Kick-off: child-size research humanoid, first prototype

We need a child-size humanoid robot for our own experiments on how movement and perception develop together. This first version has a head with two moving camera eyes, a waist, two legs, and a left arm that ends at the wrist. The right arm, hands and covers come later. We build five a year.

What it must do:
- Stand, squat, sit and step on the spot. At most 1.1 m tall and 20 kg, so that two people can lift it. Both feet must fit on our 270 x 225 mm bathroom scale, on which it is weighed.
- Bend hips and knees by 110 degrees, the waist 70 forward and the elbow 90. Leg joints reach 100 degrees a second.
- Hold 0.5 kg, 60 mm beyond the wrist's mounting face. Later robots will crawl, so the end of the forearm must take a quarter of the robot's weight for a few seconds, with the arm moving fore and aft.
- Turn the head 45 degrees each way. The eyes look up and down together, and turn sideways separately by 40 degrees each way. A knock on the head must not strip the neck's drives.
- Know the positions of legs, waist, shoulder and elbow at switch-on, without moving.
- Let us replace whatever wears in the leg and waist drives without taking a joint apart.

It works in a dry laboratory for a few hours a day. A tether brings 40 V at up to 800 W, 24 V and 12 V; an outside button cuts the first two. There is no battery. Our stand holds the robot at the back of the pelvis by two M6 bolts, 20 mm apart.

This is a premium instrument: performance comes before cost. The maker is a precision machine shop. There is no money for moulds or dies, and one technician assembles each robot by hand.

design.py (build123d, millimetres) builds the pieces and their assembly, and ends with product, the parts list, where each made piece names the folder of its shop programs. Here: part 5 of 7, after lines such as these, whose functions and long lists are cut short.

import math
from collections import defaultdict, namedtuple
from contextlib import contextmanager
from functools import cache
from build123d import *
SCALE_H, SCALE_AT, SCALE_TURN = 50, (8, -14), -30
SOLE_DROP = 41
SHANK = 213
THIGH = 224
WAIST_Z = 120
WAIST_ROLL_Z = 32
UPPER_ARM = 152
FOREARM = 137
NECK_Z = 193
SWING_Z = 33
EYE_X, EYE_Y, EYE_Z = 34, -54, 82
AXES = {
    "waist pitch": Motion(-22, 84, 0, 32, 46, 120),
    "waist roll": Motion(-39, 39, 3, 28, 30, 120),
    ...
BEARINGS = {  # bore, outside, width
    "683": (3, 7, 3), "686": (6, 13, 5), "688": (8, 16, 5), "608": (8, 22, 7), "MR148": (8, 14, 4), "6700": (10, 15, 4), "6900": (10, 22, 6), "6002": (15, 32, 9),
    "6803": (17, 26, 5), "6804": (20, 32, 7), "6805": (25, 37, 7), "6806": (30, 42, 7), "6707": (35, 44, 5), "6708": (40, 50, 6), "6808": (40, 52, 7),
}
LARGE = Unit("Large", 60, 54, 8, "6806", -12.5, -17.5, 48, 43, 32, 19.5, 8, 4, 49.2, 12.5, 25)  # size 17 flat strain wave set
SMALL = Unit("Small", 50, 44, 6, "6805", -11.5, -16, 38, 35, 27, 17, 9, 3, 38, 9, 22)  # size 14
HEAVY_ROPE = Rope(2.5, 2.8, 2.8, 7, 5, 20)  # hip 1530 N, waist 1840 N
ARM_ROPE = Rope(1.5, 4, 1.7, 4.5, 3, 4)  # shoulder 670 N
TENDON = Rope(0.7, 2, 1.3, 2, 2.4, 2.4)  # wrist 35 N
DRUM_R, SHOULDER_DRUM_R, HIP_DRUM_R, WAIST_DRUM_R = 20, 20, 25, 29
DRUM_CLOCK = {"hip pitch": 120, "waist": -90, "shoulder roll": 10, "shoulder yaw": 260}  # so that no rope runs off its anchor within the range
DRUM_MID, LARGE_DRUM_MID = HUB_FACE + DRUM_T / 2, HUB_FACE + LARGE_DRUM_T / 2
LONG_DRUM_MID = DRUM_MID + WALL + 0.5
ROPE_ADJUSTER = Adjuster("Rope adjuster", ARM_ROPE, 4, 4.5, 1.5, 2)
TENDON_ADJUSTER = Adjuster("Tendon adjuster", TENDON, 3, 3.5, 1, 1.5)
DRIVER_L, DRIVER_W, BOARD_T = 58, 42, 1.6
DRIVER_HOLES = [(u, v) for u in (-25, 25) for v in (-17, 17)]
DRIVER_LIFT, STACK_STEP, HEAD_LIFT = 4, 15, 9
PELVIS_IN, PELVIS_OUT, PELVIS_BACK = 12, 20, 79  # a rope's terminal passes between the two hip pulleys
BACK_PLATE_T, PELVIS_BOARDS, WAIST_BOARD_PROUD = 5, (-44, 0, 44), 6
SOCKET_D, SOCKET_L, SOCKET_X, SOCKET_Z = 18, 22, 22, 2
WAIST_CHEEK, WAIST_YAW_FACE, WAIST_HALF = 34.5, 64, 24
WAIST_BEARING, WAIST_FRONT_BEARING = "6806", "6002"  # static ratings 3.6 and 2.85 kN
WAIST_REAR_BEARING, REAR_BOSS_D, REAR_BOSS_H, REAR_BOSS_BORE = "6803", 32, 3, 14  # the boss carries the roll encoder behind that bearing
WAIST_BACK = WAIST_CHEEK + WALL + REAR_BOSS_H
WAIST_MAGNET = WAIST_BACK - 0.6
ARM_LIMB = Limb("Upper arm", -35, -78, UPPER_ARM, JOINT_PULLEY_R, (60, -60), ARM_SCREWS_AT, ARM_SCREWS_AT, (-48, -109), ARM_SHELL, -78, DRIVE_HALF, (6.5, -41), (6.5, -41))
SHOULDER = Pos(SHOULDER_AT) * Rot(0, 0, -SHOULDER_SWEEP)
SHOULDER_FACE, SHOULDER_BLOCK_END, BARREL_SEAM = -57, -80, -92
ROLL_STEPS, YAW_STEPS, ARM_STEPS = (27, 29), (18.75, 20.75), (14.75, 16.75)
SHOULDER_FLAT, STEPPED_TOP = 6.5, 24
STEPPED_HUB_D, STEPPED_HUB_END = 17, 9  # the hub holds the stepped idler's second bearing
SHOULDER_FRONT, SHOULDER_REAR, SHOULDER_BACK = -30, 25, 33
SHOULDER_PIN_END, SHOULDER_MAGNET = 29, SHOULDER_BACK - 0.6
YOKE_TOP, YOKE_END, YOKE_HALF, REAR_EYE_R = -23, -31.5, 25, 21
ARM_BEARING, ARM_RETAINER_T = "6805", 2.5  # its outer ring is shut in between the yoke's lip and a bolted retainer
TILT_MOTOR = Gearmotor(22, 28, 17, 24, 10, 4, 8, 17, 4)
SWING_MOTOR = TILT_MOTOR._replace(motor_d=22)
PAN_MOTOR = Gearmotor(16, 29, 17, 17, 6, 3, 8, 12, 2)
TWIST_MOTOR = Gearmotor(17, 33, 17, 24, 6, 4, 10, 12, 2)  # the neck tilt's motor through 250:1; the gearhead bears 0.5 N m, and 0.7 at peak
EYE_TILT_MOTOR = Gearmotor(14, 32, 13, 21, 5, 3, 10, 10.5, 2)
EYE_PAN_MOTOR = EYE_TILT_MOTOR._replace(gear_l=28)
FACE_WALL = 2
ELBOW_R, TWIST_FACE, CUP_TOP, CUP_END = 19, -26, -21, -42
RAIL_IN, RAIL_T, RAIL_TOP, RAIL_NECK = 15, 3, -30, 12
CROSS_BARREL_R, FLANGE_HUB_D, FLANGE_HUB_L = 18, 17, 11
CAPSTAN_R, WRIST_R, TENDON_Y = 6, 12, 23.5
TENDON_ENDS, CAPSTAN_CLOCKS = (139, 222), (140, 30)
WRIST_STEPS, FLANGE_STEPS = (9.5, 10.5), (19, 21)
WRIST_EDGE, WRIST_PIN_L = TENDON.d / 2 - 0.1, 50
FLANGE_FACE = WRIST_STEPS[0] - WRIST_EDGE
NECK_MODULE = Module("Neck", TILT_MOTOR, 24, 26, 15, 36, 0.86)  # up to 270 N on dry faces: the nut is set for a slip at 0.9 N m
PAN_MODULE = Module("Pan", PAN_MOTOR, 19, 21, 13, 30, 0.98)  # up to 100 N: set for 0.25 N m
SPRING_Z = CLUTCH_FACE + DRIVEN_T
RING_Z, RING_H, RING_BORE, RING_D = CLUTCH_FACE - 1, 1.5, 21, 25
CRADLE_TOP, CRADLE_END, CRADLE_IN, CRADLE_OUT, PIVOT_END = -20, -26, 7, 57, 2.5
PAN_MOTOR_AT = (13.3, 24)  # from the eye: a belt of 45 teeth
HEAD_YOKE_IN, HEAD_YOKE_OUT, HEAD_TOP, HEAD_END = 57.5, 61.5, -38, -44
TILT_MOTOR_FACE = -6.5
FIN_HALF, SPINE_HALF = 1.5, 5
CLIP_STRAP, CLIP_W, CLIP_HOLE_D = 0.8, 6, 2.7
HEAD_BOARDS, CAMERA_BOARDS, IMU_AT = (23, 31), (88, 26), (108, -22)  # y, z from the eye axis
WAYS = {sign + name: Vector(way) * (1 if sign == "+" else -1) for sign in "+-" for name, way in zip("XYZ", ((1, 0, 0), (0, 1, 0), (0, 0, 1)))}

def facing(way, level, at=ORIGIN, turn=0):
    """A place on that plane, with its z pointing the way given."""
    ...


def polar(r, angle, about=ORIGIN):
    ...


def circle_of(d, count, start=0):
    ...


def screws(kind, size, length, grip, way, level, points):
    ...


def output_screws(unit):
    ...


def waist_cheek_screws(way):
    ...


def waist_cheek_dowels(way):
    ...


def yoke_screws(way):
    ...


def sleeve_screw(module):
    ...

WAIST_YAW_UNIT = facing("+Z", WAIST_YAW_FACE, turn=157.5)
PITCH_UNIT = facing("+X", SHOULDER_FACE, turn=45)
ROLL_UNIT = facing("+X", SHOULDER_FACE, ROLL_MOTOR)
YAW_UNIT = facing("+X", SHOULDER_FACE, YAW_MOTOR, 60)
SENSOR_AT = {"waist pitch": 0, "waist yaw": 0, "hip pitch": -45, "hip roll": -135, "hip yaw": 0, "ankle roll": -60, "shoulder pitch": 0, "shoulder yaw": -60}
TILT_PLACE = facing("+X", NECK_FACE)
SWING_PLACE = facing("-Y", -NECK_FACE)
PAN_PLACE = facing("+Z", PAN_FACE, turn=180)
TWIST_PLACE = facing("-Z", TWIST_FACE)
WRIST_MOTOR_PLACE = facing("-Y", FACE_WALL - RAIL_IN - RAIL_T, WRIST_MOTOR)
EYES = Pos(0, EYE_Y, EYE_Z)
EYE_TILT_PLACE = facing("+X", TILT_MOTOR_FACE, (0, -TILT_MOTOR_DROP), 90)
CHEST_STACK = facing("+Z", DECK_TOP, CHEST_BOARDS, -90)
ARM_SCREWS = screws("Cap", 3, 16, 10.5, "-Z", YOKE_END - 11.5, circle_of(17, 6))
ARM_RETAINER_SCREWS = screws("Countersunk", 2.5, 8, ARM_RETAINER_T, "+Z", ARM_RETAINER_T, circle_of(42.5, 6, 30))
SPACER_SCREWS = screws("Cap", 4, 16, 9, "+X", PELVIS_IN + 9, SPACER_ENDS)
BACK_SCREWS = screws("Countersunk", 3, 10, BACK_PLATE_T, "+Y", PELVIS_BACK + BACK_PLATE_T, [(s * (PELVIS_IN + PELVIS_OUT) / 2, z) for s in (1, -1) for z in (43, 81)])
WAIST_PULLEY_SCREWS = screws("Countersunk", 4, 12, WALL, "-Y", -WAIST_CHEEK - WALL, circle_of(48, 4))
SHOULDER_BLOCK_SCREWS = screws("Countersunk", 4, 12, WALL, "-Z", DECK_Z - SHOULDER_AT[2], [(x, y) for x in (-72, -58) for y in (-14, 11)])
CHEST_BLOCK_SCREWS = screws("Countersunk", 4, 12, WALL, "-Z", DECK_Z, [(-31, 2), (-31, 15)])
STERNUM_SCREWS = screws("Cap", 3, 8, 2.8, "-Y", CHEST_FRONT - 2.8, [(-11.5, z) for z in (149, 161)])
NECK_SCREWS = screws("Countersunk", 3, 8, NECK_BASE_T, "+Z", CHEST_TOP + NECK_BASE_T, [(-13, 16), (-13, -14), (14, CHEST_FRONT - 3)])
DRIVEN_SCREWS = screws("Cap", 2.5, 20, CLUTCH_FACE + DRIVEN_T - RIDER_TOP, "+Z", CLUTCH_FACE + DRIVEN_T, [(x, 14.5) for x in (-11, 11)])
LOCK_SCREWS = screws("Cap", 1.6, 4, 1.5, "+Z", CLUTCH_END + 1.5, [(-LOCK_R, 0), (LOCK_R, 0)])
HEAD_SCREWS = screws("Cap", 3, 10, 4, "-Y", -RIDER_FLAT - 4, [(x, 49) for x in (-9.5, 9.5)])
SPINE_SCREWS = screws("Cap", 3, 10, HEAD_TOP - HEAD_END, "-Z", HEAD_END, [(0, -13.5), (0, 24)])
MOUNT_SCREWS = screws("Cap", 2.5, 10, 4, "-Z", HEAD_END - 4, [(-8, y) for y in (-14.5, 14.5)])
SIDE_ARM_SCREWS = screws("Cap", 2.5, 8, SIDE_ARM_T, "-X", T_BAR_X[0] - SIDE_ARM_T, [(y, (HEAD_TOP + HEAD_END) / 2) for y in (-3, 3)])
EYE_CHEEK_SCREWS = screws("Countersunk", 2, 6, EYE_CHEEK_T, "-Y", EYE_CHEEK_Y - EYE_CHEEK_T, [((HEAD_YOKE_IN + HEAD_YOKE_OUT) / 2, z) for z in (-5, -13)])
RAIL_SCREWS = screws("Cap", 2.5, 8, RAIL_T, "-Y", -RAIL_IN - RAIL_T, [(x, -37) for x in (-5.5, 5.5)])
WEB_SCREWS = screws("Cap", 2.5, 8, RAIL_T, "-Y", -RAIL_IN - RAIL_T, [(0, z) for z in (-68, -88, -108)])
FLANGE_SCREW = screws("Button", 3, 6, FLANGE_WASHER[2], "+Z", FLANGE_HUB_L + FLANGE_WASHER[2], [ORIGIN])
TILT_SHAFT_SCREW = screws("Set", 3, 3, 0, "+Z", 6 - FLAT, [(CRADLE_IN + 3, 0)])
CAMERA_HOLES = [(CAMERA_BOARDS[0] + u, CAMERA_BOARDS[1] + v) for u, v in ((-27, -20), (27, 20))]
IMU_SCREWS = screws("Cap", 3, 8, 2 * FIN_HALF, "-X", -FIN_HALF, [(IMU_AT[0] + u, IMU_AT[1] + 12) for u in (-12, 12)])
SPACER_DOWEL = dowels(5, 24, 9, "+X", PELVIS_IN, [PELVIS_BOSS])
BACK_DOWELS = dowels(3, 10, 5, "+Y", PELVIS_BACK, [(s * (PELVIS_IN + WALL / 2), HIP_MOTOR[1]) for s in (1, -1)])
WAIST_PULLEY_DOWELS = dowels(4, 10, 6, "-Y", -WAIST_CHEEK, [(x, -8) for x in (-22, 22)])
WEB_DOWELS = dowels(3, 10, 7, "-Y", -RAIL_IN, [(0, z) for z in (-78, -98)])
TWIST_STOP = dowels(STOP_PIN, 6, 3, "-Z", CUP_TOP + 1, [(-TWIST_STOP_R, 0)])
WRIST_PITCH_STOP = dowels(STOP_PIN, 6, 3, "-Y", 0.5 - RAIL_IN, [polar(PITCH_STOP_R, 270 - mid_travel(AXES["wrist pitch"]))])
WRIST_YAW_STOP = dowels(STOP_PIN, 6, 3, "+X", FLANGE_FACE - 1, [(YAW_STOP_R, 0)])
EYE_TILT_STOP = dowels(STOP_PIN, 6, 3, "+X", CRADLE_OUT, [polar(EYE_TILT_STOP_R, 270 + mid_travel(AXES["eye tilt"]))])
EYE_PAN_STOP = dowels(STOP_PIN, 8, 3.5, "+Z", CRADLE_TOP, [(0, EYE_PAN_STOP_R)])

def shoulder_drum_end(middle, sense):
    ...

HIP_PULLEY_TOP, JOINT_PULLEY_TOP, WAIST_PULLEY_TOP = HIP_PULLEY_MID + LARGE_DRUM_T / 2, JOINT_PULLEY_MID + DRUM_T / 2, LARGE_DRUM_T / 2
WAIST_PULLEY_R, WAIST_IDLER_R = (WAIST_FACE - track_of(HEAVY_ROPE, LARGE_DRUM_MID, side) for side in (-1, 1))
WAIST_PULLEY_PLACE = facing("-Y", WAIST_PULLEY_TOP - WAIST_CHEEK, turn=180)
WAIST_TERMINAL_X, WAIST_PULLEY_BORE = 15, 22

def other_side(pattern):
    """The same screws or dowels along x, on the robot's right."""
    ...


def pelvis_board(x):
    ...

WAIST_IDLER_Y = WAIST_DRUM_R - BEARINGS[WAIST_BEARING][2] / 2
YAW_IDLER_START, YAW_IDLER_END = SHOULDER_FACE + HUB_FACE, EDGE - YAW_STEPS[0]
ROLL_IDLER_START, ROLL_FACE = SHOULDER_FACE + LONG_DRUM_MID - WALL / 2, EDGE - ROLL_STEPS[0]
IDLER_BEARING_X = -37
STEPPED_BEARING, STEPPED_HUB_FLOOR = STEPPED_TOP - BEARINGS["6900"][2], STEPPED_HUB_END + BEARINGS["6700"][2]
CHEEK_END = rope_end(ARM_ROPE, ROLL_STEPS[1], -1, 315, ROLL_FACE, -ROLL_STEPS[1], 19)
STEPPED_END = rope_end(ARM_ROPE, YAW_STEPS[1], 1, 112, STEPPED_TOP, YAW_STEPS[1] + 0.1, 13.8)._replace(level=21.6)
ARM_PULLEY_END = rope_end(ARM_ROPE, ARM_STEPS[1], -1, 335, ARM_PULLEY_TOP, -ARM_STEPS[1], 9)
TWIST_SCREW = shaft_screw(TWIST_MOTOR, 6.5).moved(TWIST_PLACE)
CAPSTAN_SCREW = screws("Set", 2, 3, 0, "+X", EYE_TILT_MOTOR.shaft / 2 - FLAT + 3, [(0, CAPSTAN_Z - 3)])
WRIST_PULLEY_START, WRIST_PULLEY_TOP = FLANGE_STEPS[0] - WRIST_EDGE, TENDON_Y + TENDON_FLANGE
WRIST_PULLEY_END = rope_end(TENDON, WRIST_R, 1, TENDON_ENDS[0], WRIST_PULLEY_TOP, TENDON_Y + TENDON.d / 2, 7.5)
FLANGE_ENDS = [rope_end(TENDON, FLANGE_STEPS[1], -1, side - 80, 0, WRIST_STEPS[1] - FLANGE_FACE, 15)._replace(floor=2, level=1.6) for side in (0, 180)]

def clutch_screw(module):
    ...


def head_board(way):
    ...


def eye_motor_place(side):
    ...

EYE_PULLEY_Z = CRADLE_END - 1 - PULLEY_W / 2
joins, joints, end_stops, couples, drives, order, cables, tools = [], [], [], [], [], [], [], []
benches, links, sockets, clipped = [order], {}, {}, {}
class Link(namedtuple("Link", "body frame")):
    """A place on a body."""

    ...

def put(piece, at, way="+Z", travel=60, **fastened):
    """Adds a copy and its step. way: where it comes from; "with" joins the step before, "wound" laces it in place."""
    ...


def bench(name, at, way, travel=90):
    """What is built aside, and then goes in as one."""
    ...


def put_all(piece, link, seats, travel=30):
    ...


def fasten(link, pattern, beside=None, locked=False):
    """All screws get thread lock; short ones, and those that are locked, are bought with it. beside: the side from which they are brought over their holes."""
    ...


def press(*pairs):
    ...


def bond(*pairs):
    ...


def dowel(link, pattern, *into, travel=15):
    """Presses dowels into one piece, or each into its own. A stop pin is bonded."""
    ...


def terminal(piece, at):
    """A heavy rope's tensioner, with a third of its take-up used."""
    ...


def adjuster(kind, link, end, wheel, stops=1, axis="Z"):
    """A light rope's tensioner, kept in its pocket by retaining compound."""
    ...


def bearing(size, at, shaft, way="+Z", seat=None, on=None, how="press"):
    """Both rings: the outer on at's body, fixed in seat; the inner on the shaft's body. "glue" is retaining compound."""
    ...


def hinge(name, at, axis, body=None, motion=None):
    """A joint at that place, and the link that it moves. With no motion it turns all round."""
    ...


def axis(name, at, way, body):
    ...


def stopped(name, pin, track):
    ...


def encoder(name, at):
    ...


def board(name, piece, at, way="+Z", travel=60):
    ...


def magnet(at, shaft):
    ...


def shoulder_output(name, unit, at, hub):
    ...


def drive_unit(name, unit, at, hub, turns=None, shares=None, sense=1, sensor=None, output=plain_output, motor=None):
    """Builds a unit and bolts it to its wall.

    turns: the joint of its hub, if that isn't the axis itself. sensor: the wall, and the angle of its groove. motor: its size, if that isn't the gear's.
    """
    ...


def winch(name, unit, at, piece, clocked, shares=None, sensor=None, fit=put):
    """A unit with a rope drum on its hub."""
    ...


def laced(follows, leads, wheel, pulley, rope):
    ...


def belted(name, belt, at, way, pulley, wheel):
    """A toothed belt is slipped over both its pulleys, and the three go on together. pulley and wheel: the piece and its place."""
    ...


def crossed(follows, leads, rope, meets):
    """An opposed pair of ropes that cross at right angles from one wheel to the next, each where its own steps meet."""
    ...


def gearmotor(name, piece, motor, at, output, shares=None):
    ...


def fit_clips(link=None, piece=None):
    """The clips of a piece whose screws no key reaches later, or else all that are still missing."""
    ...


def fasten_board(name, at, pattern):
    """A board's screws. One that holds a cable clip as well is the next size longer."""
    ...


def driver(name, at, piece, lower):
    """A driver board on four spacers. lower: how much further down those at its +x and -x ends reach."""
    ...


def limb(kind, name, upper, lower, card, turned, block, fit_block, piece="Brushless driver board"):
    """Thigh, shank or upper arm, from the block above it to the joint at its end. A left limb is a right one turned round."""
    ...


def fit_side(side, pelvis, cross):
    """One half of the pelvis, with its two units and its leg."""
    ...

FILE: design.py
def fit_waist(pelvis):
    cross = axis("waist pitch", pelvis * Pos(0, 0, WAIST_Z), "+X", "waist cross")
    yoke = axis("waist roll", cross * Pos(0, 0, WAIST_ROLL_Z), "+Y", "waist yoke")
    chest = axis("waist yaw", yoke, "+Z", "chest")
    pin_at = cross * facing("+Y", 0, (0, WAIST_ROLL_Z))
    idler = hinge("waist idler", pin_at, "+Z")
    fit_side("left", pelvis, cross)
    with bench("waist cross", pelvis, "-X"):
        block = put("Waist cross", cross)
        pin = put("Waist pin", pin_at, travel=90, press=block)
        magnet(pin_at * Pos(0, 0, WAIST_MAGNET), pin)
    with bench("right side", pelvis, "-X"):
        fit_side("right", pelvis, cross)
    spacer = put("Pelvis spacer", pelvis, "-Y")
    for pattern in (SPACER_DOWEL, other_side(SPACER_DOWEL)):
        dowel(pelvis, pattern, spacer, travel=40)
    fasten(pelvis, SPACER_SCREWS)
    fasten(pelvis, other_side(SPACER_SCREWS))
    dowel(pelvis, BACK_DOWELS, "Left pelvis half-1", "Right pelvis half-1")
    with bench("back plate", pelvis, "+Y"):
        put("Back plate", pelvis)
        for s, name, piece, count in ((1, "power", "Power socket", 5), (-1, "tether", "Tether socket", 2)):
            tether = pelvis * facing("+Y", PELVIS_BACK + BACK_PLATE_T, (s * SOCKET_X, SOCKET_Z))
            put(piece, tether)
            put("Socket nut", tether * facing("-Z", -BACK_PLATE_T))
            sockets.update({f"{name} {k}": tether * facing("-Z", -SOCKET_L, at) for k, at in enumerate(circle_of(9, count, 90), 1)})
        fit_clips(pelvis, "Back plate")
    fasten(pelvis, BACK_SCREWS)
    right, middle, left = PELVIS_BOARDS
    for name, x in (("right hip", right), ("left hip", left), ("waist", middle)):  # the waist's last, for its clip overhangs the left one
        proud = 0 if x else WAIST_BOARD_PROUD
        driver(name + " driver", pelvis * pelvis_board(x) * Pos(0, 0, proud), "Brushless driver board", (proud, proud))
    with bench("waist pulley", yoke, "-Y", 30):
        cheek = put("Waist front cheek", yoke)
        bearing(WAIST_FRONT_BEARING, yoke * facing("-Y", -WAIST_CHEEK), cross, "-Z", seat=cheek, on=pin)
        with bench("waist tensioner", yoke, "+Y", 30):
            dowel(yoke, WAIST_PULLEY_DOWELS, put("Waist pulley", yoke * WAIST_PULLEY_PLACE))
            terminal("Heavy rope terminal", yoke * WAIST_PULLEY_PLACE * Pos(-WAIST_TERMINAL_X, 0, WAIST_PULLEY_TOP))
        fasten(yoke, WAIST_PULLEY_SCREWS)
    with bench("waist idler", idler, "+Z", 30):
        wheel = put("Waist idler", idler * Pos(0, 0, WAIST_DRUM_R))
        bearing(WAIST_BEARING, idler * Pos(0, 0, WAIST_IDLER_Y), cross, "-Z", seat=wheel, on=pin)
    put("Waist rope", cross, "wound")
    put("Waist front rope", cross * Rot(0, 0, 180), "wound")
    front, rear = (WAIST_PULLEY_R, -WAIST_DRUM_R), (WAIST_IDLER_R, WAIST_DRUM_R)
    for s, (x, y), near, far, follows, leads, ratio in ((1, front, "waist pitch drum", cross, "waist pitch drum", "waist pitch", -1),
                                                        (-1, front, "waist roll drum", yoke, "waist roll drum", "waist roll", -WAIST_PULLEY_R / WAIST_DRUM_R),
                                                        (-1, rear, "waist roll drum", idler, "waist idler", "waist roll drum", WAIST_DRUM_R / WAIST_IDLER_R)):
        couples.append({"follows": follows, "drive": leads, "ratio": round(ratio, 3), "cable": True})
        cables.append({"d": HEAVY_ROPE.d, "finish": "steel", "through": [[body, cross.point(s * x, y, z), cross.way("+Z")] for body, z in ((near, 0), (cross.body, 16), (far.body, WAIST_ROLL_Z))]})
    with bench("waist yaw plate", yoke, "+Z"):
        plate = put("Waist yaw plate", yoke)
        hub = drive_unit("waist yaw", LARGE, yoke * WAIST_YAW_UNIT, chest * WAIST_YAW_UNIT, sensor=(plate, SENSOR_AT["waist yaw"]), motor=SMALL)
    for way in ("+Y", "-Y"):
        dowel(yoke, waist_cheek_dowels(way), plate)
    fasten(yoke, waist_cheek_screws("-Y"))
    _, outer = bearing(WAIST_REAR_BEARING, yoke * facing("+Y", WAIST_CHEEK), cross, on=pin)
    put("Waist rear cheek", yoke, "+Y", press=outer)
    fasten(yoke, waist_cheek_screws("+Y"))
    encoder("waist roll encoder", yoke * facing("+Y", WAIST_BACK))
    with bench("chest deck", chest, "+Z"):
        stopped("waist yaw", plate, put("Chest deck", chest))
        put("Chest block", chest)
        fasten(chest, CHEST_BLOCK_SCREWS)
    fasten(hub, output_screws(LARGE))
    fit_chest(chest)
    return chest

def fit_chest(chest):
    block = chest * SHOULDER
    shaft = axis("shoulder pitch", block, "+X", "shoulder")
    yoke = axis("shoulder roll", shaft, "-Y", "shoulder yoke")
    arm = axis("shoulder yaw", yoke, "-Z", "upper arm")
    along, across = shaft * facing("+X", 0), shaft * facing("+Y", 0)
    yaw_idler, roll_idler, stepped = hinge("yaw idler", along, "+Z"), hinge("roll idler", along, "+Z"), hinge("stepped idler", across, "+Z")
    with bench("shoulder block", block, "+X", 120):
        wall = put("Shoulder block", block)
        drive_unit("shoulder pitch", LARGE, block * PITCH_UNIT, along * Pos(0, 0, SHOULDER_FACE), sensor=(wall, SENSOR_AT["shoulder pitch"]), output=shoulder_output)
        roll_drum = winch("shoulder roll", SMALL, block * ROLL_UNIT, "Long drum", DRUM_CLOCK["shoulder roll"], "shoulder pitch")
        # The yaw motor turns with the pitch too
        yaw_drum = winch("shoulder yaw", SMALL, block * YAW_UNIT, "Yaw drum", DRUM_CLOCK["shoulder yaw"], "shoulder roll", (wall, SENSOR_AT["shoulder yaw"]))
        adjuster(ROPE_ADJUSTER, links["shoulder roll drum"], shoulder_drum_end(LONG_DRUM_MID, 1), roll_drum)
        adjuster(ROPE_ADJUSTER, links["shoulder yaw drum"], shoulder_drum_end(DRUM_MID, 1), yaw_drum)
    fasten(block, SHOULDER_BLOCK_SCREWS)
    put("Sternum", chest, "-Y")
    fasten(chest, STERNUM_SCREWS)
    level = chest * CHEST_STACK
    for name, lift in (("waist yaw driver", 8), ("shoulder driver", STACK_STEP), ("elbow driver", STACK_STEP)):
        put_all(f"Standoff M2.5x{lift}", level, [Pos(at) for at in DRIVER_HOLES])
        board(name, "Brushless driver board", level * Pos(0, 0, lift), travel=10)
        level *= Pos(0, 0, lift + BOARD_T)
    fasten_board("elbow driver", level, screws("Cap", 2.5, 6, BOARD_T, "+Z", 0, DRIVER_HOLES))

    axle = "Shoulder shaft-1"
    with bench("shoulder idlers", along, "+Z"):
        sleeve = put("Yaw idler", yaw_idler)
        for way, z in (("-Z", YAW_IDLER_START + 1), ("+Z", YAW_IDLER_END - BEARINGS["6803"][2])):
            bearing("6803", yaw_idler * Pos(0, 0, z), shaft, way, sleeve)
        with bench("roll idler", along, "+Z", 40):
            ring = put("Roll idler", roll_idler)
            bearing("6708", roll_idler * Pos(0, 0, IDLER_BEARING_X), yaw_idler, "-Z", ring, sleeve)
    put("Circlip 17", along * Pos(0, 0, YAW_IDLER_END), travel=35, snap=axle)
    laced("shoulder yaw drum", "yaw idler", yaw_drum, sleeve, put("Shoulder yaw rope", block * facing("+X", SHOULDER_FACE + DRUM_MID), "wound"))
    laced("shoulder roll drum", "roll idler", roll_drum, ring, put("Shoulder roll rope", block * facing("+X", SHOULDER_FACE + LONG_DRUM_MID), "wound"))
    pin = put("Shoulder pin", across, "-Z", 90, press=axle)
    magnet(across * Pos(0, 0, SHOULDER_MAGNET), put("Magnet holder", across, travel=10, glue=pin))
    put("Shoulder spacer", across * Pos(0, 0, SHOULDER_FLAT))
    with bench("stepped idler", stepped, "+Z", 40):
        step = put("Stepped idler", stepped)
        bearing("6900", stepped * Pos(0, 0, STEPPED_BEARING), shaft, seat=step, on=pin)
        put("Idler spacer", across * Pos(0, 0, STEPPED_HUB_FLOOR), "-Z", 20)
        bearing("6700", stepped * Pos(0, 0, STEPPED_HUB_END), shaft, "-Z", step, pin)
        adjuster(ROPE_ADJUSTER, stepped, STEPPED_END, step, stops=2)
    put("Shoulder shim", across * Pos(0, 0, STEPPED_TOP))
    _, outer = bearing("608", yoke * facing("-Y", ROLL_FACE), shaft, on=pin)
    with bench("shoulder front cheek", yoke, "-Y", 60):
        adjuster(ROPE_ADJUSTER, yoke, CHEEK_END, put("Shoulder front cheek", yoke, press=outer), axis="Y")
    with bench("arm", yoke, "+X", 120):
        inner, _ = bearing(ARM_BEARING, yoke * Pos(0, 0, YOKE_END), arm, "-Z", seat=put("Shoulder yoke", yoke))
        put("Arm retainer", yoke * facing("-Z", YOKE_END))
        fasten(yoke * facing("-Z", YOKE_END), ARM_RETAINER_SCREWS)
        adjuster(ROPE_ADJUSTER, arm, ARM_PULLEY_END, put("Arm pulley", arm, press=inner))
        top = put("Upper arm block", arm * Rot(0, 0, 180), "-Z")
        fasten(arm, ARM_SCREWS)
        fit_arm(arm, top)
    fasten(yoke, yoke_screws("-Y"))
    _, outer = bearing("688", yoke * facing("+Y", SHOULDER_REAR), shaft, on=pin)
    put("Shoulder rear cheek", yoke, "+Y", press=outer)
    fasten(yoke, yoke_screws("+Y"))
    encoder("shoulder roll encoder", yoke * facing("+Y", SHOULDER_BACK, turn=180))
    crossed("roll idler", "shoulder roll", ARM_ROPE, [shaft * Pos(-r, -r, 0) for r in ROLL_STEPS])
    crossed("stepped idler", "shoulder yaw", ARM_ROPE, [yoke * Pos(0, r, -r) for r in ARM_STEPS])
    crossed("yaw idler", "stepped idler", ARM_ROPE, [shaft * Pos(-r, r, 0) for r in YAW_STEPS[::-1]])


def fit_arm(arm, top):
    elbow = axis("elbow", arm * Pos(0, 0, -UPPER_ARM), "-X", "elbow")
    forearm = axis("forearm twist", elbow, "-Z", "forearm")
    wrist = axis("wrist pitch", forearm * Pos(0, 0, -FOREARM), "-Y", "wrist")
    flange = axis("wrist yaw", wrist, "+X", "wrist flange")

    def fit_elbow():
        block = put("Elbow block", elbow * Rot(0, 0, 180))
        gearmotor("forearm twist", "Twist gearmotor", TWIST_MOTOR, elbow * TWIST_PLACE, forearm * TWIST_PLACE)
        return block

    block = limb(ARM_LIMB, "elbow", arm, elbow, "forearm driver", True, top, fit_elbow, "Brushed driver board")
    stop = dowel(elbow * Rot(0, 0, 180), TWIST_STOP, block)
    _, outer = bearing("6804", forearm * facing("-Z", CUP_TOP), elbow, on=block, how="glue")
    stopped("forearm twist", stop, put("Forearm cup", forearm, "-Z", glue=outer))
    fasten(forearm, TWIST_SCREW)
    fit_clips(forearm, "Forearm cup")
    face, rings = flange * facing("+X", FLANGE_FACE), []
    for k, name in enumerate(("wrist pitch", "wrist yaw")):
        side = forearm * Rot(0, 0, 180 * k)
        with bench(name + " rail", side, "-Y"):
            rail = put("Forearm rail", side)
            rings += [bearing("683", side * facing("-Y", -RAIL_IN, (0, -FOREARM)), wrist, "-Z", rail, how="glue")[0]]
        fasten(side, RAIL_SCREWS)
        if not k:
            with bench("wrist", wrist, "+Y"):
                cross = put("Wrist cross", wrist)
                pin = put("Wrist pin", wrist * facing("+Y", -WRIST_PIN_L / 2), press=cross)
                stopped("wrist pitch", dowel(wrist, WRIST_PITCH_STOP, cross), rail)
                stop = dowel(wrist, WRIST_YAW_STOP, cross)
                _, outer = bearing("686", face, wrist, on=cross, how="glue")
                with bench("wrist flange", face, "+Z", 30):
                    wheel = put("Wrist flange", face, glue=outer)
                    for end in FLANGE_ENDS:
                        adjuster(TENDON_ADJUSTER, face, end, wheel)
                stopped("wrist yaw", stop, wheel)
                bearing("686", face * Pos(0, 0, FLANGE_HUB_L - BEARINGS["686"][2]), wrist, seat=wheel, on=cross, how="glue")
                put("Washer M3", face.on(wrist) * Pos(0, 0, FLANGE_HUB_L), travel=10)
                fasten(face.on(wrist), FLANGE_SCREW)
            with bench("forearm web", forearm, "+Y"):
                web = put("Forearm web", forearm)
                dowel(forearm, WEB_DOWELS, web)
                dowel(forearm * Rot(0, 0, 180), WEB_DOWELS, web)
        fasten(side, WEB_SCREWS)
    press((rings[0], pin), (rings[1], pin))
    for k, (name, other) in enumerate((("wrist pitch", "wrist yaw"), ("wrist yaw", "wrist pitch"))):
        side = forearm * Rot(0, 0, 180 * k)
        spool = hinge(name + " capstan", side * WRIST_MOTOR_PLACE * Rot(0, 0, CAPSTAN_CLOCKS[k]), "+Z")
        gearmotor(name, "Tilt gearmotor", EYE_TILT_MOTOR, side * WRIST_MOTOR_PLACE, spool, other)
        capstan = put("Capstan", spool)
        fasten(spool, CAPSTAN_SCREW)
        idler = hinge(name + " pulley", wrist * Rot(0, 0, 180 * k) * facing("-Y", 0, turn=180 * k), "+Z")
        pulley = put("Wrist pulley", idler, glue=bearing("683", idler * Pos(0, 0, WRIST_PULLEY_START), wrist, on=pin)[1])
        inner, _ = bearing("683", idler * Pos(0, 0, WRIST_PULLEY_TOP - BEARINGS["683"][2]), wrist, seat=pulley, how="glue")
        press((inner, pin))
        adjuster(TENDON_ADJUSTER, idler, WRIST_PULLEY_END, pulley)
        laced(name + " capstan", name + " pulley", capstan, pulley, put("Wrist tendon", side * facing("-Y", -TENDON_Y, (0, -FOREARM)), "wound"))
        crossed(name + " pulley", "wrist yaw", TENDON, [wrist * Pos(x, (2 * k - 1) * y, 0) for x, y in zip(WRIST_STEPS, FLANGE_STEPS)][::-1])
    tools.append({"on": wheel, "at": face.point(0, 0, FLANGE_HUB_L), "payload_kg": 0.5})


def neck_module(name, module, piece, motor, at, moving, ears, carrier, link):
    """Sleeve and gearmotor go through the ears and the next carrier; the clutch then drives that carrier."""
    with bench(name + " carrier", at, "+Y"):
        put(module.name + " bushing", moving, press=put(carrier, link))
    with bench(name + " motor", at, "+Z"):
        put(module.name + " sleeve", at)
        shaft = gearmotor(name, piece, motor, at, moving)
    sockets[name + " motor"] = at * facing("-X", -motor.motor_d / 2, (0, 2.5 - motor.gear_l - motor.motor_l))
    fasten(at, sleeve_screw(module))
    put("Neck angle sensor", at, glue=ears)
    sockets[name + " sensor"] = at * facing("+X", 2.5, (-12.2, 5.5))
    put(module.name + " clamp part", moving, travel=30, glue=shaft)
    fasten(moving, clutch_screw(module))
    with bench(name + " clutch", at, "+Z", 60):
        put("Neck magnet", moving * Pos(0, 0, RING_Z), "-Z", glue=put("Driven part", moving))
    fasten(moving, DRIVEN_SCREWS)
    put(module.name + " disc spring", moving * Pos(0, 0, SPRING_Z))
    put("Clutch nut", moving * Pos(0, 0, SPRING_Z + module.spring))
    put("Nut lock", moving)
    fasten(moving, LOCK_SCREWS)


def fit_head(chest):
    base = chest * Pos(0, 0, NECK_Z)
    tilt = axis("neck tilt", base, "-X", "lower neck")
    swing = axis("neck swing", tilt * Pos(0, 0, SWING_Z), "+Y", "upper neck")
    head = axis("neck pan", swing, "+Z", "head")
    frame = head * EYES
    eyes = axis("eye tilt", frame, "-X", "eye frame")
    put("Neck base", base)
    fasten(chest, NECK_SCREWS)
    neck_module("neck tilt", NECK_MODULE, "Neck tilt gearmotor", TILT_MOTOR, base * TILT_PLACE, tilt * TILT_PLACE, "Neck base-1", "Tilt carrier", tilt)
    neck_module("neck swing", NECK_MODULE, "Neck swing gearmotor", SWING_MOTOR, tilt * Pos(0, 0, SWING_Z) * SWING_PLACE, swing * SWING_PLACE, "Tilt carrier-1", "Swing carrier", swing)
    neck_module("neck pan", PAN_MODULE, "Pan gearmotor", PAN_MOTOR, swing * PAN_PLACE, head * PAN_PLACE, "Swing carrier-1", "Pan carrier", head)
    spool = hinge("eye tilt pulley", frame * EYE_TILT_PLACE, "+Z")
    yoke = put("Head frame", frame, "-Y")
    fasten(head, HEAD_SCREWS)
    with bench("eyes", eyes, "+Z"):
        axle = put("Eye tilt shaft", eyes * facing("+X", 0, turn=90))
        pulley, wheel = belted("eye tilt", "Eye tilt belt", frame * facing("+X", 0, turn=-90), "+Z",
                               ("Tilt timing pulley", eyes * facing("+X", 0, turn=90)), ("Timing pulley", spool * Pos(0, 0, -TILT_MOTOR_FACE)))
        cradles = [fit_eye(side, s, eyes) for side, s in (("left", 1), ("right", -1))]
    arm = put("Eye side arm", frame, "-X", 20)
    fasten(frame, SIDE_ARM_SCREWS)
    for way, cradle, piece, seat in zip(("+X", "-X"), cradles, ("Eye pivot", "Long eye pivot"), (yoke, arm)):
        inner, _ = bearing("683", frame * facing(way, WAYS[way].X * (HEAD_YOKE_OUT - 3)), eyes, seat=seat, how="glue")
        put(piece, eyes * facing(way, 0), press=cradle, glue=inner)
    stopped("eye tilt", dowel(eyes, EYE_TILT_STOP, cradles[0]), yoke)
    dowel(eyes, other_side(EYE_TILT_STOP), cradles[1])
    put("Eye cheek", frame, "-Y", 20)
    fasten(frame, EYE_CHEEK_SCREWS)
    with bench("eye tilt motor", frame, "-X", 25):
        put("Eye motor mount", frame)
        bond((pulley, axle), (wheel, gearmotor("eye tilt", "Tilt gearmotor", EYE_TILT_MOTOR, frame * EYE_TILT_PLACE, spool)))
    fasten(frame, MOUNT_SCREWS)
    with bench("head spine", frame, "+Z"):
        put("Head spine", frame)
        for way, name, eye in (("+X", "eye driver", "left"), ("-X", "neck driver", "right")):
            side = frame * head_board(way)
            put_all(f"Spacer M2.5x{HEAD_LIFT}", side, [Pos(at) for at in DRIVER_HOLES])
            board(name, "Brushed driver board", side * facing("-Z", HEAD_LIFT + BOARD_T), "-Z")
            put_all("Spacer M2.5x4", frame, [facing(way, WAYS[way].X * FIN_HALF, at) for at in CAMERA_HOLES])
            module = frame * Pos(WAYS[way] * (FIN_HALF + DRIVER_LIFT + BOARD_T / 2))
            put("Camera board", module, way)
            sockets[f"{eye} camera board"] = module * facing("-Z", CAMERA_BOARDS[1] - 23, (0, CAMERA_BOARDS[0] - 17))
            for k, z in ((1, -12), (2, 12)):
                sockets[f"{eye} FireWire {k}"] = module * facing("+Y", CAMERA_BOARDS[0] + 31, (0, CAMERA_BOARDS[1] + z))
        for lift, length, holes in ((HEAD_LIFT, 28, [(HEAD_BOARDS[0] + u, HEAD_BOARDS[1] + v) for u, v in DRIVER_HOLES]), (DRIVER_LIFT, 18, CAMERA_HOLES)):
            fasten(frame, screws("Cap", 2.5, length, 0, "+X", FIN_HALF + lift + BOARD_T, holes))
            put_all("Nut M2.5", frame, [facing("-X", -FIN_HALF - lift - BOARD_T, at) for at in holes])
        put("Inertial unit", frame, "+X")
        fasten(frame, IMU_SCREWS)
        fit_clips(head, "Head spine")
    fasten(frame, SPINE_SCREWS, "+X")
    sockets["inertial unit"] = frame * facing("-Y", IMU_AT[0] - 24, (FIN_HALF + 10, IMU_AT[1]))


def fit_eye(side, s, eyes):
    name, out = side + " eye pan", "+X" if s > 0 else "-X"
    eye = axis(name, eyes * Pos(s * EYE_X, 0, 0), "+Z", side + " eye")
    spool = hinge(name + " pulley", eyes * eye_motor_place(s), "+Z")
    cradle = put(side.capitalize() + " eye cradle", eyes, out)
    fasten(eyes * Rot(0, 0, 90 - 90 * s), TILT_SHAFT_SCREW)
    rings = [bearing("683", eyes * facing(way, CRADLE_TOP - 3, (s * EYE_X, 0)), eye, seat=cradle, how="glue")[0] for way in ("+Z", "-Z")]
    shaft = put("Eye shaft", eye, "-Z")
    bond((rings[0], shaft), (rings[1], shaft))
    stop = dowel(eyes * Pos(s * EYE_X, 0, 0), EYE_PAN_STOP, cradle)
    with bench(side + " eyeball", eye, "+Z"):
        ball = put("Eyeball", eye, glue=shaft)
        put("Camera head", eye * facing("-Y", 0), "-Z", glue=ball)
    stopped(name, stop, ball)
    sockets[side + " camera"] = eye * facing("+Y", 10)
    motor = gearmotor(name, "Eye pan gearmotor", EYE_PAN_MOTOR, eyes * eye_motor_place(s), spool)
    sockets[name + " motor"] = eyes * Pos(eye_motor_place(s).position) * facing("+Y", EYE_PAN_MOTOR.motor_d / 2, (0, EYE_PAN_MOTOR.gear_l + EYE_PAN_MOTOR.motor_l - 2.5))
    toward = math.degrees(math.atan2(PAN_MOTOR_AT[1], s * PAN_MOTOR_AT[0]))
    pulley, wheel = belted(name, "Eye pan belt", eyes * facing("+Z", EYE_PULLEY_Z, (s * EYE_X, 0), toward), "-Z",
                           ("Timing pulley", eye * Pos(0, 0, EYE_PULLEY_Z)), ("Timing pulley", spool * Pos(0, 0, CRADLE_END + FACE_WALL - EYE_PULLEY_Z)))
    bond((pulley, shaft), (wheel, motor))
    return cradle


def fit_robot():
    height = SCALE_H + SOLE_DROP + (THIGH + SHANK) * math.cos(math.radians(AXES["hip roll"].stands))
    pelvis = links["pelvis"] = Link("pelvis", Pos(0, 0, height))
    fit_head(fit_waist(pelvis))
    fit_clips()
    put("Bathroom scale", Link("pelvis", Pos(SCALE_AT) * Rot(0, 0, SCALE_TURN)), "-Z")


# ================================================================ harness
Lead = namedtuple("Lead", "d finish")
BUS = Lead(5, "black rubber")  # 2 x 0.75 mm2 for the motors, 2 x 0.25 for logic, a CAN pair
PALE_BUS = Lead(3.6, "white plastic")  # 4 x 0.25 mm2 and a CAN pair
JUMPER = Lead(2.4, "black rubber")  # flat: 2 x 0.75 mm2, 2 x 0.25 and a CAN pair side by side
THIN_JUMPER = Lead(1.5, "black rubber")  # flat: 6 x 0.25 mm2
CORES = Lead(4, "white plastic")  # the logic and CAN cores of the four supply cables, led on together to their own socket
PHASES = Lead(2.8, "light grey plastic")  # 3 x 0.5 mm2
VIDEO = Lead(3, "white plastic")  # FireWire with its 12 V
PIGTAIL = Lead(2, "light grey plastic")  # a gearmotor's two leads, and four for its encoder
SIGNAL = Lead(1.3, "white plastic")  # up to 5 x AWG 32

# Each cable is held in clips along its links, and crosses a joint in one loop between two of them, or between a clip and its plug.
# A bundle that is thinner than its clip is taped up to fit. That tape, the lacing of the looms and the cables' small plugs are left out

# Cables that go together from one clip to the next are laced into a loom. The points along its middle:
LOOMS = {
    ("left cheek", "left thigh top"): {"left hip yoke": [(39, 44.5, -82.5), (41.5, 41.5, -89.5)], "left thigh": [(31.5, 32, -98), (19.5, 29.5, -97)]},
    ("right cheek", "right thigh top"): {"right hip yoke": [(-38, 44, -84)], "right thigh": [(-36, 33, -100)]},
    ("left shank low", "left toe"): {"left ankle": [(40, 2, -13)]},
    ("right shank low", "right toe"): {"right ankle": [(-40, 2, -13)]},
    ("left flank", "left bracket"): {"left hip": [(-19, 14, 28), (2, -2, 37), (-4, -23, 35)]},
    ("right flank", "right bracket"): {"right hip": [(22, 15, 26), (-2, -3, 37), (7, -23, 35)]},
    ("back low", "back top"): {"pelvis": [(26, 100, 79), (21, 94, 104)]},
    ("back top", "waist back"): {"pelvis": [(-43, 85, 106)], "waist cross": [(-56, 62, -9), (-39, 44, 3), (-5, 50, 24)]},
    ("waist back", "deck back"): {"waist yoke": [(23, 55, 51)], "chest": [(39, 67, 56), (43, 84, 52), (31, 100, 47), (14, 106, 54)]},
    ("waist side", "deck side"): {"waist yoke": [(-32, 39, 27)], "chest": [(-43, 54, 34)]},
    ("stack back", "chest high"): {"chest": [(6, 67, 127), (0, 48, 133)]},
    ("chest high", "shoulder top"): {"chest": [(6, 40, 171), (38, 26, 180)]},
    ("shoulder top", "arm top"): {"chest": [(64, -28, 179), (81, -43, 180), (105, -56, 173), (128, -55, 164)],
        "upper arm": [(25, -49, 2), (36, -32, -16), (42, 0, -40)]},
    ("arm low", "cup"): {"elbow": [(37, -15, -13)], "forearm": [(29, -17, -32)]},
    ("neck back", "neck top"): {"chest": [(9, 45, 217)], "upper neck": [(-4, 44, 13)]},
    ("neck top", "spine right"): {"head": [(-20, -22, 38)]},
}

# From, to and kind; then the clips in their order, and between them the points of the way where the cable runs alone.
HARNESS = [
    ("left hip driver in", "left thigh driver out", BUS, "left hip bus", {"pelvis": [(32, 81, -24), (14, 57, -13)], "left hip": [(-28, 41, 7)],
     "left hip yoke": [(5, 39, -3)]}, "left cheek bus", {"left hip yoke": [(-35, 41, -75)], "left thigh": [(-39, 40, -91), (-23, 39, -112)]}, "left thigh bus",
     {"left thigh": [(41, 37, -109), (50, 36, -116), (52, 35, -129), (47, 34, -137)]}),
    ("right hip driver in", "right thigh driver in", BUS, {"pelvis": [(-41, 92, 22), (-50, 92, 16)]}, "right hip bus",
     {"pelvis": [(-107, 56, 26), (-134, 21, 31)], "right hip yoke": [(-82, -10, 11)], "right thigh": [(-77, -24, -23), (-61, -11, -63)]}, "right thigh bus",
     {"right thigh": [(-50, 30, -131)]}),
    ("left thigh driver in", "left shank driver in", BUS,
     {"left thigh": [(43, 32, -128), (50, 29, -133), (54, 27, -144), (52, 26, -152), (46, 25, -161), (40, 21, -167)]}, "left thigh low",
     {"left thigh": [(38, -15, -200)], "left shank": [(39, -19, -9), (42, -3, -40)]}, "left shank top",
     {"left shank": [(44, 31, -101), (52, 32, -116), (49, 32, -134)]}),
    ("right thigh driver out", "right shank driver out", BUS, {"right thigh": [(-51, 36, -136), (-53, 36, -148), (-42, 26, -166)]}, "right thigh low",
     {"right thigh": [(-38, -15, -200)], "right shank": [(-39, -19, -9), (-42, -4, -40)]}, "right shank top",
     {"right shank": [(-52, 32, -116), (-52, 32, -125)]}),
    ("left hip yaw motor", "left thigh driver motor 1", PHASES, {"left hip yoke": [(36, 6, -43), (33, 24, -40)]}, "left cheek", "left thigh top",
     {"left thigh": [(-32, 29, -109), (-35, 31, -117)]}),
    ("right hip yaw motor", "right thigh driver motor 2", PHASES, {"right hip yoke": [(-36, 6, -44), (-32, 26, -41)]}, "right cheek", "right thigh top",
     {"right thigh": [(14, 28, -107), (31, 29, -108), (35, 31, -119)]}),
    ("left hip yaw motor encoder", "left thigh driver encoder 1", SIGNAL, {"left hip yoke": [(9, 14, -32)]}, "left cheek", "left thigh top",
     {"left thigh": [(-4, 29, -107), (-4, 36, -104), (3, 38, -104), (8, 35, -106)]}),
    ("right hip yaw motor encoder", "right thigh driver encoder 2", SIGNAL, {"right hip yoke": [(-16, 18, -33)]}, "right cheek", "right thigh top",
     {"right thigh": [(3, 35, -109), (2, 40, -105), (-3, 39, -102)]}),
    ("left hip yaw sensor", "left thigh driver encoder 3", SIGNAL, {"left hip yoke": [(34, 1, -91), (32, 20, -65), (20, 35, -49)]}, "left cheek",
     "left thigh top", {"left thigh": [(-3, 31, -109), (-2, 34, -112), (5, 35, -113), (11, 34, -108), (15, 34, -108)]}),
    ("right hip yaw sensor", "right thigh driver encoder 4", SIGNAL, {"right hip yoke": [(-35, 2, -91), (-32, 20, -67), (-21, 36, -49)]}, "right cheek",
     "right thigh top", {"right thigh": [(4, 33, -111), (1, 37, -115), (-3, 37, -115), (-10, 34, -108), (-15, 33, -108)]}),
    ("left thigh driver motor 2", "left knee motor", PHASES, {"left thigh": [(-35, 33, -150), (-28, 33, -164), (-4, 25, -167), (15, 19, -163)]}),
    ("right thigh driver motor 1", "right knee motor", PHASES, {"right thigh": [(34, 32, -148), (30, 33, -163), (5, 25, -167), (-15, 18, -163)]}),
    ("left thigh driver encoder 2", "left knee motor encoder", SIGNAL, {"left thigh": [(16, 30, -161), (26, 27, -149.5), (36, 18, -141), (33, 9, -137.5)]}),
    ("right thigh driver encoder 1", "right knee motor encoder", SIGNAL, {"right thigh": [(-16, 30, -161), (-25, 26, -150), (-36, 17, -143), (-33.5, 2, -141.5)]}),
    ("left thigh driver encoder 4", "left knee encoder", SIGNAL, {"left thigh": [(34, 19, -191)]}),
    ("right thigh driver encoder 3", "right knee encoder", SIGNAL, {"right thigh": [(-32, 22, -184), (-37, 12, -215)]}),
    ("left shank driver motor 1", "left ankle pitch motor", PHASES, {"left shank": [(-37, 31, -127), (-28, 31, -104), (-1, 29, -82), (17, 18, -75)]}),
    ("right shank driver motor 2", "right ankle pitch motor", PHASES, {"right shank": [(37, 31, -126), (16, 31, -94), (-18, 16, -76)]}),
    ("left shank driver encoder 1", "left ankle pitch motor encoder", SIGNAL, {"left shank": [(21, 29, -114), (35.5, 17, -99), (33.5, 2, -92.5)]}),
    ("right shank driver encoder 2", "right ankle pitch motor encoder", SIGNAL, {"right shank": [(-21, 29, -114), (-36, 19, -98), (-33, 9.5, -97.5)]}),
    ("left shank driver encoder 4", "left ankle pitch encoder", SIGNAL, {"left shank": [(27, 18, -185), (37, 8, -193)]}),
    ("right shank driver encoder 3", "right ankle pitch encoder", SIGNAL, {"right shank": [(-39, 12, -204)]}),
    ("left shank driver motor 2", "left ankle roll motor", PHASES, {"left shank": [(-35, 30, -165), (-27, 29, -178), (-2, 23, -179), (25, 17, -179)]},
     "left shank low", "left toe", {"left foot": [(24, -60, -24), (16, -63, -31), (3, -70, -29)]}),
    ("right shank driver motor 1", "right ankle roll motor", PHASES, {"right shank": [(34, 31, -162), (31, 30, -175), (4, 23, -180), (-29, 16, -180)]},
     "right shank low", "right toe", {"right foot": [(-26, -58, -21), (-10, -66, -32), (-3, -70, -29)]}),
    ("left shank driver encoder 2", "left ankle roll motor encoder", SIGNAL, {"left shank": [(17, 25, -179), (35, 17, -183)]}, "left shank low", "left toe",
     {"left foot": [(19, -62, -23), (3, -75, -28), (2, -84, -19)]}),
    ("right shank driver encoder 1", "right ankle roll motor encoder", SIGNAL, "right shank low", "right toe",
     {"right foot": [(-24, -56, -22), (-5, -74, -30), (3, -84, -17)]}),
    ("left shank driver encoder 3", "left ankle roll sensor", SIGNAL, {"left shank": [(23, 23, -122), (26, 20, -133), (32, 20, -151), (36, 15, -172)]},
     "left shank low", "left toe", {"left foot": [(30, -48, -13), (32, -45, -7), (33, -36, -10), (28, -30, -14)]}),
    ("right shank driver encoder 4", "right ankle roll sensor", SIGNAL, {"right shank": [(-23, 23, -122), (-26, 20, -132), (-32, 20, -152), (-35, 16, -172)]},
     "right shank low", "right toe", {"right foot": [(9, -53, -31), (27, -52, -30)]}, "right instep", {"right foot": [(29, -31, -19), (23, -30, -14)]}),
    ("power 1", "right hip driver out", BUS, {"pelvis": [(16, 42, -12), (6, 38, -16), (-23, 49, -4), (-46, 81, 12)]}),
    ("power 2", "tether 2", CORES, {"pelvis": [(12, 48, -2), (-11, 46, -5), (-18, 49, 0)]}),
    ("power 4", "left hip driver out", BUS, {"pelvis": [(27, 48, 9), (33, 42, 15), (50, 44, 23), (58, 57, 21), (57, 65, 18), (43, 81, 17), (38, 88, 23)]}),
    ("power 5", "waist driver in", BUS, {"pelvis": [(24, 48, -3), (6, 42, -14), (-3, 51, -18)]}, "tongue", {"pelvis": [(-1, 101, -9), (4, 104, 8)]}),
    ("left hip driver motor 1", "left hip roll motor", PHASES, {"pelvis": [(61, 86, 102), (74, 78, 90), (76, 77, 59)]}, "left corner", "left flank",
     "left bracket", {"left hip": [(-30, 9, 25), (-23, 17, 22)]}),
    ("right hip driver motor 2", "right hip roll motor", PHASES, {"pelvis": [(-59, 86, 102), (-72, 79, 94), (-76, 76, 59)]}, "right corner", "right flank",
     "right bracket", {"right hip": [(28, 14, 26)]}),
    ("left hip driver encoder 1", "left hip roll motor encoder", SIGNAL, {"pelvis": [(70, 78, 46)]}, "left corner", "left flank", "left bracket",
     {"left hip": [(-24, 15, 24), (-16, 40, 17)]}),
    ("right hip driver encoder 2", "right hip roll motor encoder", SIGNAL, {"pelvis": [(-73, 83, 48)]}, "right corner", "right flank", "right bracket",
     {"right hip": [(20, 39, 8)]}),
    ("left hip driver encoder 3", "left hip roll sensor", SIGNAL, {"pelvis": [(71, 86, 47)]}, "left corner", "left flank", "left bracket",
     {"left hip": [(-32, -1, 29), (-17, -1, 32), (26, -21, 19), (34, -28, 4)]}),
    ("right hip driver encoder 4", "right hip roll sensor", SIGNAL, {"pelvis": [(-69, 90, 47), (-68, 79, 42)]}, "right corner", "right flank", "right bracket",
     {"right hip": [(28, 0, 32), (6, -4, 34), (-28, -21, 16), (-35, -27, 5)]}),

    ("left hip driver motor 2", "left hip pitch motor", PHASES, {"pelvis": [(43, 85, 102), (56, 76, 95)]}),
    ("right hip driver motor 1", "right hip pitch motor", PHASES, {"pelvis": [(-44, 87, 102), (-56, 77, 95)]}),
    ("left hip driver encoder 2", "left hip pitch motor encoder", SIGNAL, {"pelvis": [(16, 90, 71), (19, 89, 82), (28, 82, 98)]}, "left top outer",
     {"pelvis": [(73, 57, 82)]}),
    ("right hip driver encoder 1", "right hip pitch motor encoder", SIGNAL, {"pelvis": [(-16, 91, 64), (-21, 88, 86), (-30, 81, 97)]}, "right top outer",
     {"pelvis": [(-58, 76, 89), (-73, 66, 72)]}),
    ("left hip driver encoder 4", "left hip pitch sensor", SIGNAL, {"pelvis": [(18, 89, 71), (25, 92, 90)]}, "left top inner", {"pelvis": [(13, 49, 93)]}),
    ("right hip driver encoder 3", "right hip pitch sensor", SIGNAL, {"pelvis": [(-18, 89, 70), (-27, 92, 91)]}, "right top inner",
     {"pelvis": [(-14, 49, 93)]}),
    ("waist driver motor 1", "waist pitch motor", PHASES, {"pelvis": [(13, 92, 102), (26, 80, 100)]}, "left top outer"),
    ("waist driver encoder 1", "waist pitch motor encoder", SIGNAL, {"pelvis": [(33, 89, 95)]}, "left top outer", {"pelvis": [(78, 45, 107), (93, 19, 121)]}),
    ("waist driver encoder 3", "waist pitch sensor", SIGNAL, {"pelvis": [(28, 95, 55), (28, 95, 72), (28, 94, 88)]}, "left top inner",
     {"pelvis": [(35, 37, 122)]}),
    ("waist driver motor 2", "waist roll motor", PHASES, {"pelvis": [(-14, 92, 103), (-26, 79, 100)]}, "right top outer"),
    ("waist driver encoder 2", "waist roll motor encoder", SIGNAL, {"pelvis": [(-31, 90, 94)]}, "right top outer",
     {"pelvis": [(-71, 52, 105), (-93, 16, 110)]}),
    ("waist driver out", "elbow driver in", BUS, {"pelvis": [(-2, 96, 19), (14, 96, 14), (24, 99, 20)]}, "back low", "back top", "waist back", "deck back",
     {"chest": [(4, 118, 105), (0, 117, 112)]}),
    ("elbow driver out", "shoulder driver out", JUMPER, {"chest": [(-22, 107, 117), (-22, 107, 109)]}),
    ("shoulder driver in", "waist yaw driver in", JUMPER, {"chest": [(-8, 107, 100), (-8, 107, 93)]}),
    ("waist yaw motor", "waist yaw driver motor 2", PHASES, {"waist yoke": [(-30, 10, 28), (-39, 11, 51), (-39, 14, 62), (-31, 25, 66)]}, "waist side",
     "deck side", {"chest": [(-42, 46, 88), (-42, 37, 93), (-35, 30, 93), (-26, 32, 90)]}),
    ("waist yaw motor encoder", "waist yaw driver encoder 2", SIGNAL, {"waist yoke": [(-15, 11, 13), (-29, 17, 49), (-30, 21, 60)]}, "waist side", "deck side",
     {"chest": [(-42, 62, 87)]}),
    ("waist yaw sensor", "waist yaw driver encoder 4", SIGNAL, {"waist yoke": [(-32, 15, 67), (-32, 21, 65)]}, "waist side", "deck side",
     {"chest": [(-42, 68, 86)]}),
    ("waist roll encoder", "waist yaw driver encoder 3", SIGNAL, {"waist yoke": [(11, 51, 2)]}, "waist back", "deck back", {"chest": [(12, 92, 88)]}),
    ("waist yaw driver motor 1", "shoulder pitch motor", PHASES, "chest low", {"chest": [(-2, 29, 156), (0, 38, 167), (9, 43, 171), (18, 41, 166)]}),
    ("waist yaw driver encoder 1", "shoulder pitch motor encoder", SIGNAL, {"chest": [(13, 71, 95), (11, 52, 118), (6, 35, 139)]}),
    ("shoulder driver motor 1", "shoulder roll motor", PHASES, {"chest": [(4, 12, 101)]}),
    ("shoulder driver encoder 1", "shoulder roll motor encoder", SIGNAL, {"chest": [(13, 59, 104), (5, 30, 105), (-3, -6, 98)]}),
    ("shoulder driver motor 2", "shoulder yaw motor", PHASES, {"chest": [(-18, 31, 109), (13, 53, 137), (30, 72, 133)]}),
    ("shoulder driver encoder 2", "shoulder yaw motor encoder", SIGNAL,
     {"chest": [(-41, 72, 108), (-40, 70, 113), (-29, 68, 115), (1, 71, 113), (19, 72, 107)]}),
    ("shoulder driver encoder 3", "shoulder yaw sensor", SIGNAL, {"chest": [(54, 87, 105), (77, 79, 105)]}),
    ("shoulder driver encoder 4", "shoulder pitch sensor", SIGNAL, {"chest": [(-42, 75, 115), (-21, 56, 132)]}, "chest high",
     {"chest": [(-3, 42, 162), (9, 44, 165), (31, 42, 170), (59, 35, 169), (64, 32, 168)]}),
    ("power 3", "forearm driver in", PALE_BUS, {"pelvis": [(12, 50, 2), (0, 53, -7)]}, "tongue", {"pelvis": [(6, 102, 0)]}, "back low", "back top",
     "waist back", "deck back", {"chest": [(3, 112, 97), (8, 111, 116)]}, "stack back", "chest high", "shoulder top", "arm top",
     {"upper arm": [(41, 29, -55), (45, 32, -61), (46, 33, -68), (41, 33, -76)]}),
    ("eye driver in", "forearm driver out", PALE_BUS, {"head": [(8, -76, 99)]}, "nose",
     {"head": [(5, -76, 45), (6, -75, 38), (14, -71, 30), (20, -68, 30), (24, -64, 32)]}, "chin", {"head": [(22, -4, 45), (12, 28, 35)],
     "chest": [(6, 39, 233)]}, "neck left", {"chest": [(43, 29, 177)]}, "shoulder top", "arm top", {"upper arm": [(77, 37, -87), (76, 38, -94)]}, "arm board",
     {"upper arm": [(-10, 36, -104), (-32, 35, -102), (-37, 34, -88)]}),
    ("elbow driver motor 1", "elbow motor", PHASES, "chest low", {"chest": [(-1, 35, 158), (8, 34, 171), (30, 31, 173), (43, 25, 179)]}, "shoulder top",
     "arm top", {"upper arm": [(36, 26, -66), (29, 28, -83), (24, 26, -97), (20, 16, -100)]}),
    ("elbow driver encoder 1", "elbow motor encoder", SIGNAL, {"chest": [(12, 65, 127), (1, 54, 135)]}, "chest high", "shoulder top", "arm top",
     {"upper arm": [(35, 19, -71)]}),
    ("elbow driver encoder 3", "elbow encoder", SIGNAL, {"chest": [(13, 77, 124), (5, 60, 133), (-5, 49, 136)]}, "chest high", "shoulder top", "arm top",
     {"upper arm": [(35, 18, -85), (34, 5, -124)]}),
    ("forearm driver motor 4", "forearm twist motor", PIGTAIL, {"upper arm": [(22, 24, -115)], "elbow": [(23, -1, 43), (8, -4, 46)]}),
    ("forearm driver motor 2", "wrist yaw motor", PIGTAIL, {"upper arm": [(7, 30, -113), (34, 21, -116)]}, "arm low", "cup",
     {"forearm": [(21, 15, -41), (26, 11, -32), (23, -6, -30), (16, -25, -34), (7, -40, -41), (-3, -45, -49)]}),
    ("forearm driver motor 3", "wrist pitch motor", PIGTAIL,
     {"upper arm": [(19, 32, -52), (21, 25, -49), (24, 20, -54), (26, 22, -65), (35, 22, -85), (35, 13, -108)]}, "arm low", "cup",
     {"forearm": [(23, 21, -47), (23, 40, -46), (15, 45, -51)]}),
    ("eye driver out", "neck driver out", THIN_JUMPER, {"head": [(4, 12, 136), (-4, 11, 136)]}),
    ("neck driver in", "inertial unit", PIGTAIL, {"head": [(-3, -71, 108), (7, -64, 95), (8, -50, 90)]}, "spine left", {"head": [(14, -3, 83), (20, 17, 70)]}),
    ("tether 1", "right FireWire 1", VIDEO, {"pelvis": [(-15, 51, -8), (-2, 58, -15)]}, "tongue", {"pelvis": [(7, 97, -8), (12, 101, 11)]}, "back low",
     "back top", "waist back", "deck back", {"chest": [(2, 108, 100), (5, 109, 118)]}, "stack back", "chest high", {"chest": [(-6, 45, 162), (-9, 43, 167)]},
     "neck back", "neck top", {"head": [(-18, -5, 53), (-14, 14, 72)]}, "fin", {"head": [(-7, 78, 82)]}),
    ("right FireWire 2", "left FireWire 1", VIDEO, {"head": [(0, 79, 108)]}),
    ("left camera board", "left camera", SIGNAL, {"head": [(29, 13, 64)], "eye frame": [(48, 46, -12), (38, 27, -3)]}),
    ("right camera board", "right camera", SIGNAL, {"head": [(-23, 20, 65), (-38, 7, 65)], "eye frame": [(-34, 34, -3)]}),
    ("neck tilt motor", "neck driver motor 2", PIGTAIL, {"chest": [(-29, -16, 187), (-31, -16, 183), (-34, 12, 178), (-22, 32, 178), (-12, 31, 177)]},
     "neck back", "neck top", "spine right"),
    ("neck tilt sensor", "neck driver sensor 2", SIGNAL, {"chest": [(24, 17, 181), (10, 30, 179), (-1, 34, 173)]}, "neck back", "neck top", "spine right"),
    ("neck swing motor", "neck driver motor 1", PIGTAIL, {"lower neck": [(-41, 43, 32)], "upper neck": [(-29, 47, 25)]}, "neck top", "spine right",
     {"head": [(-18, -30, 117), (-17, -29, 140), (-13, -21, 142)]}),
    ("neck swing sensor", "neck driver sensor 1", SIGNAL, {"lower neck": [(16, -35, 35)], "upper neck": [(6, -36, 17), (-15, -6, 17), (-18, 15, 12)]},
     "neck top", "spine right"),
    ("neck pan motor", "neck driver motor 4", PIGTAIL, {"upper neck": [(17, 7, 24), (15, 22, 23), (-5, 32, 24), (-16, 26, 24)]}, "neck top", "spine right"),
    ("neck pan sensor", "neck driver sensor 3", SIGNAL, {"upper neck": [(-16, 13, 69), (-17, 20, 45), (-19, 25, 29)]}, "neck top", "spine right",
     {"head": [(-4, -22, 101), (-3, -19, 124), (-5, -23, 139)]}),
    ("eye tilt motor", "eye driver motor 2", PIGTAIL, {"head": [(-68, -46, 32), (-49, -30, 37), (-22, -30, 50)]}, "spine right",
     {"head": [(-10, -23, 85), (-16, -22, 97), (-16, -22, 119), (-15, -21, 132), (-6, -20, 141), (5, -18, 142)]}),
    ("eye driver motor 3", "right eye pan motor", PIGTAIL, {"head": [(9, -32, 77), (-5, -11, 85)], "eye frame": [(-36, 55, 17)]}),
    ("eye driver motor 1", "left eye pan motor", PIGTAIL, {"head": [(25, -13, 74)], "eye frame": [(44, 51, 6)]}),
    ("elbow driver encoder 2", "shoulder roll encoder", SIGNAL, {"chest": [(-42, 65, 126), (-29, 56, 130)]}, "chest high", "shoulder top", "arm top",
     {"upper arm": [(17, 28, -57), (26, 24, -40)], "shoulder yoke": [(28, 37, -35)]}, "shoulder cheek", {"shoulder yoke": [(0, 36, -12), (-5, 35, 1)]}),
]

Stop = namedtuple("Stop", "body at way", defaults=(None,))


def stops_on(ways):
    return [Stop(link, (links[link] * Pos(point)).frame.position) for link, points in ways.items() for point in points]


def smoothed(stops):
    """Gives each stop that has no direction that of the circle through it and its two neighbours."""
    def way(before, here, after):
        first, second = here.at - before.at, after.at - here.at
        return here.way or (first / first.dot(first) + second / second.dot(second)).normalized()

    return [stops[0], *(here._replace(way=way(before, here, after)) for before, here, after in zip(stops, stops[1:], stops[2:])), stops[-1]]


def lay(clip, cable):
    """Where a cable lies in a clip's ring: the thickest first, each against the strap and the one before it. A single cable lies in the middle."""
    size, held, angle = clipped[clip].size, sorted((other for other in HARNESS if clip in other[3:]), key=lambda other: -other[2].d), 0
    for before, here in zip(held, held[1:held.index(cable) + 1]):
        a, b, apart = (size - before[2].d) / 2, (size - here[2].d) / 2, (before[2].d + here[2].d) / 2
        angle += math.degrees(math.acos(max(-1, (a * a + b * b - apart * apart) / (2 * a * b))))
    return Vector(polar((size - cable[2].d) / 2 if len(held) > 1 else 0, angle))


def through_clip(clip, offset=Vector()):
    """The stops at both faces of a ring."""
    ring = clipped[clip].at
    return [Stop(ring.body, (ring * Pos(offset.X, offset.Y, z)).frame.position, Vector(ring.way("+Z"))) for z in (-CLIP_W / 2, CLIP_W / 2)]
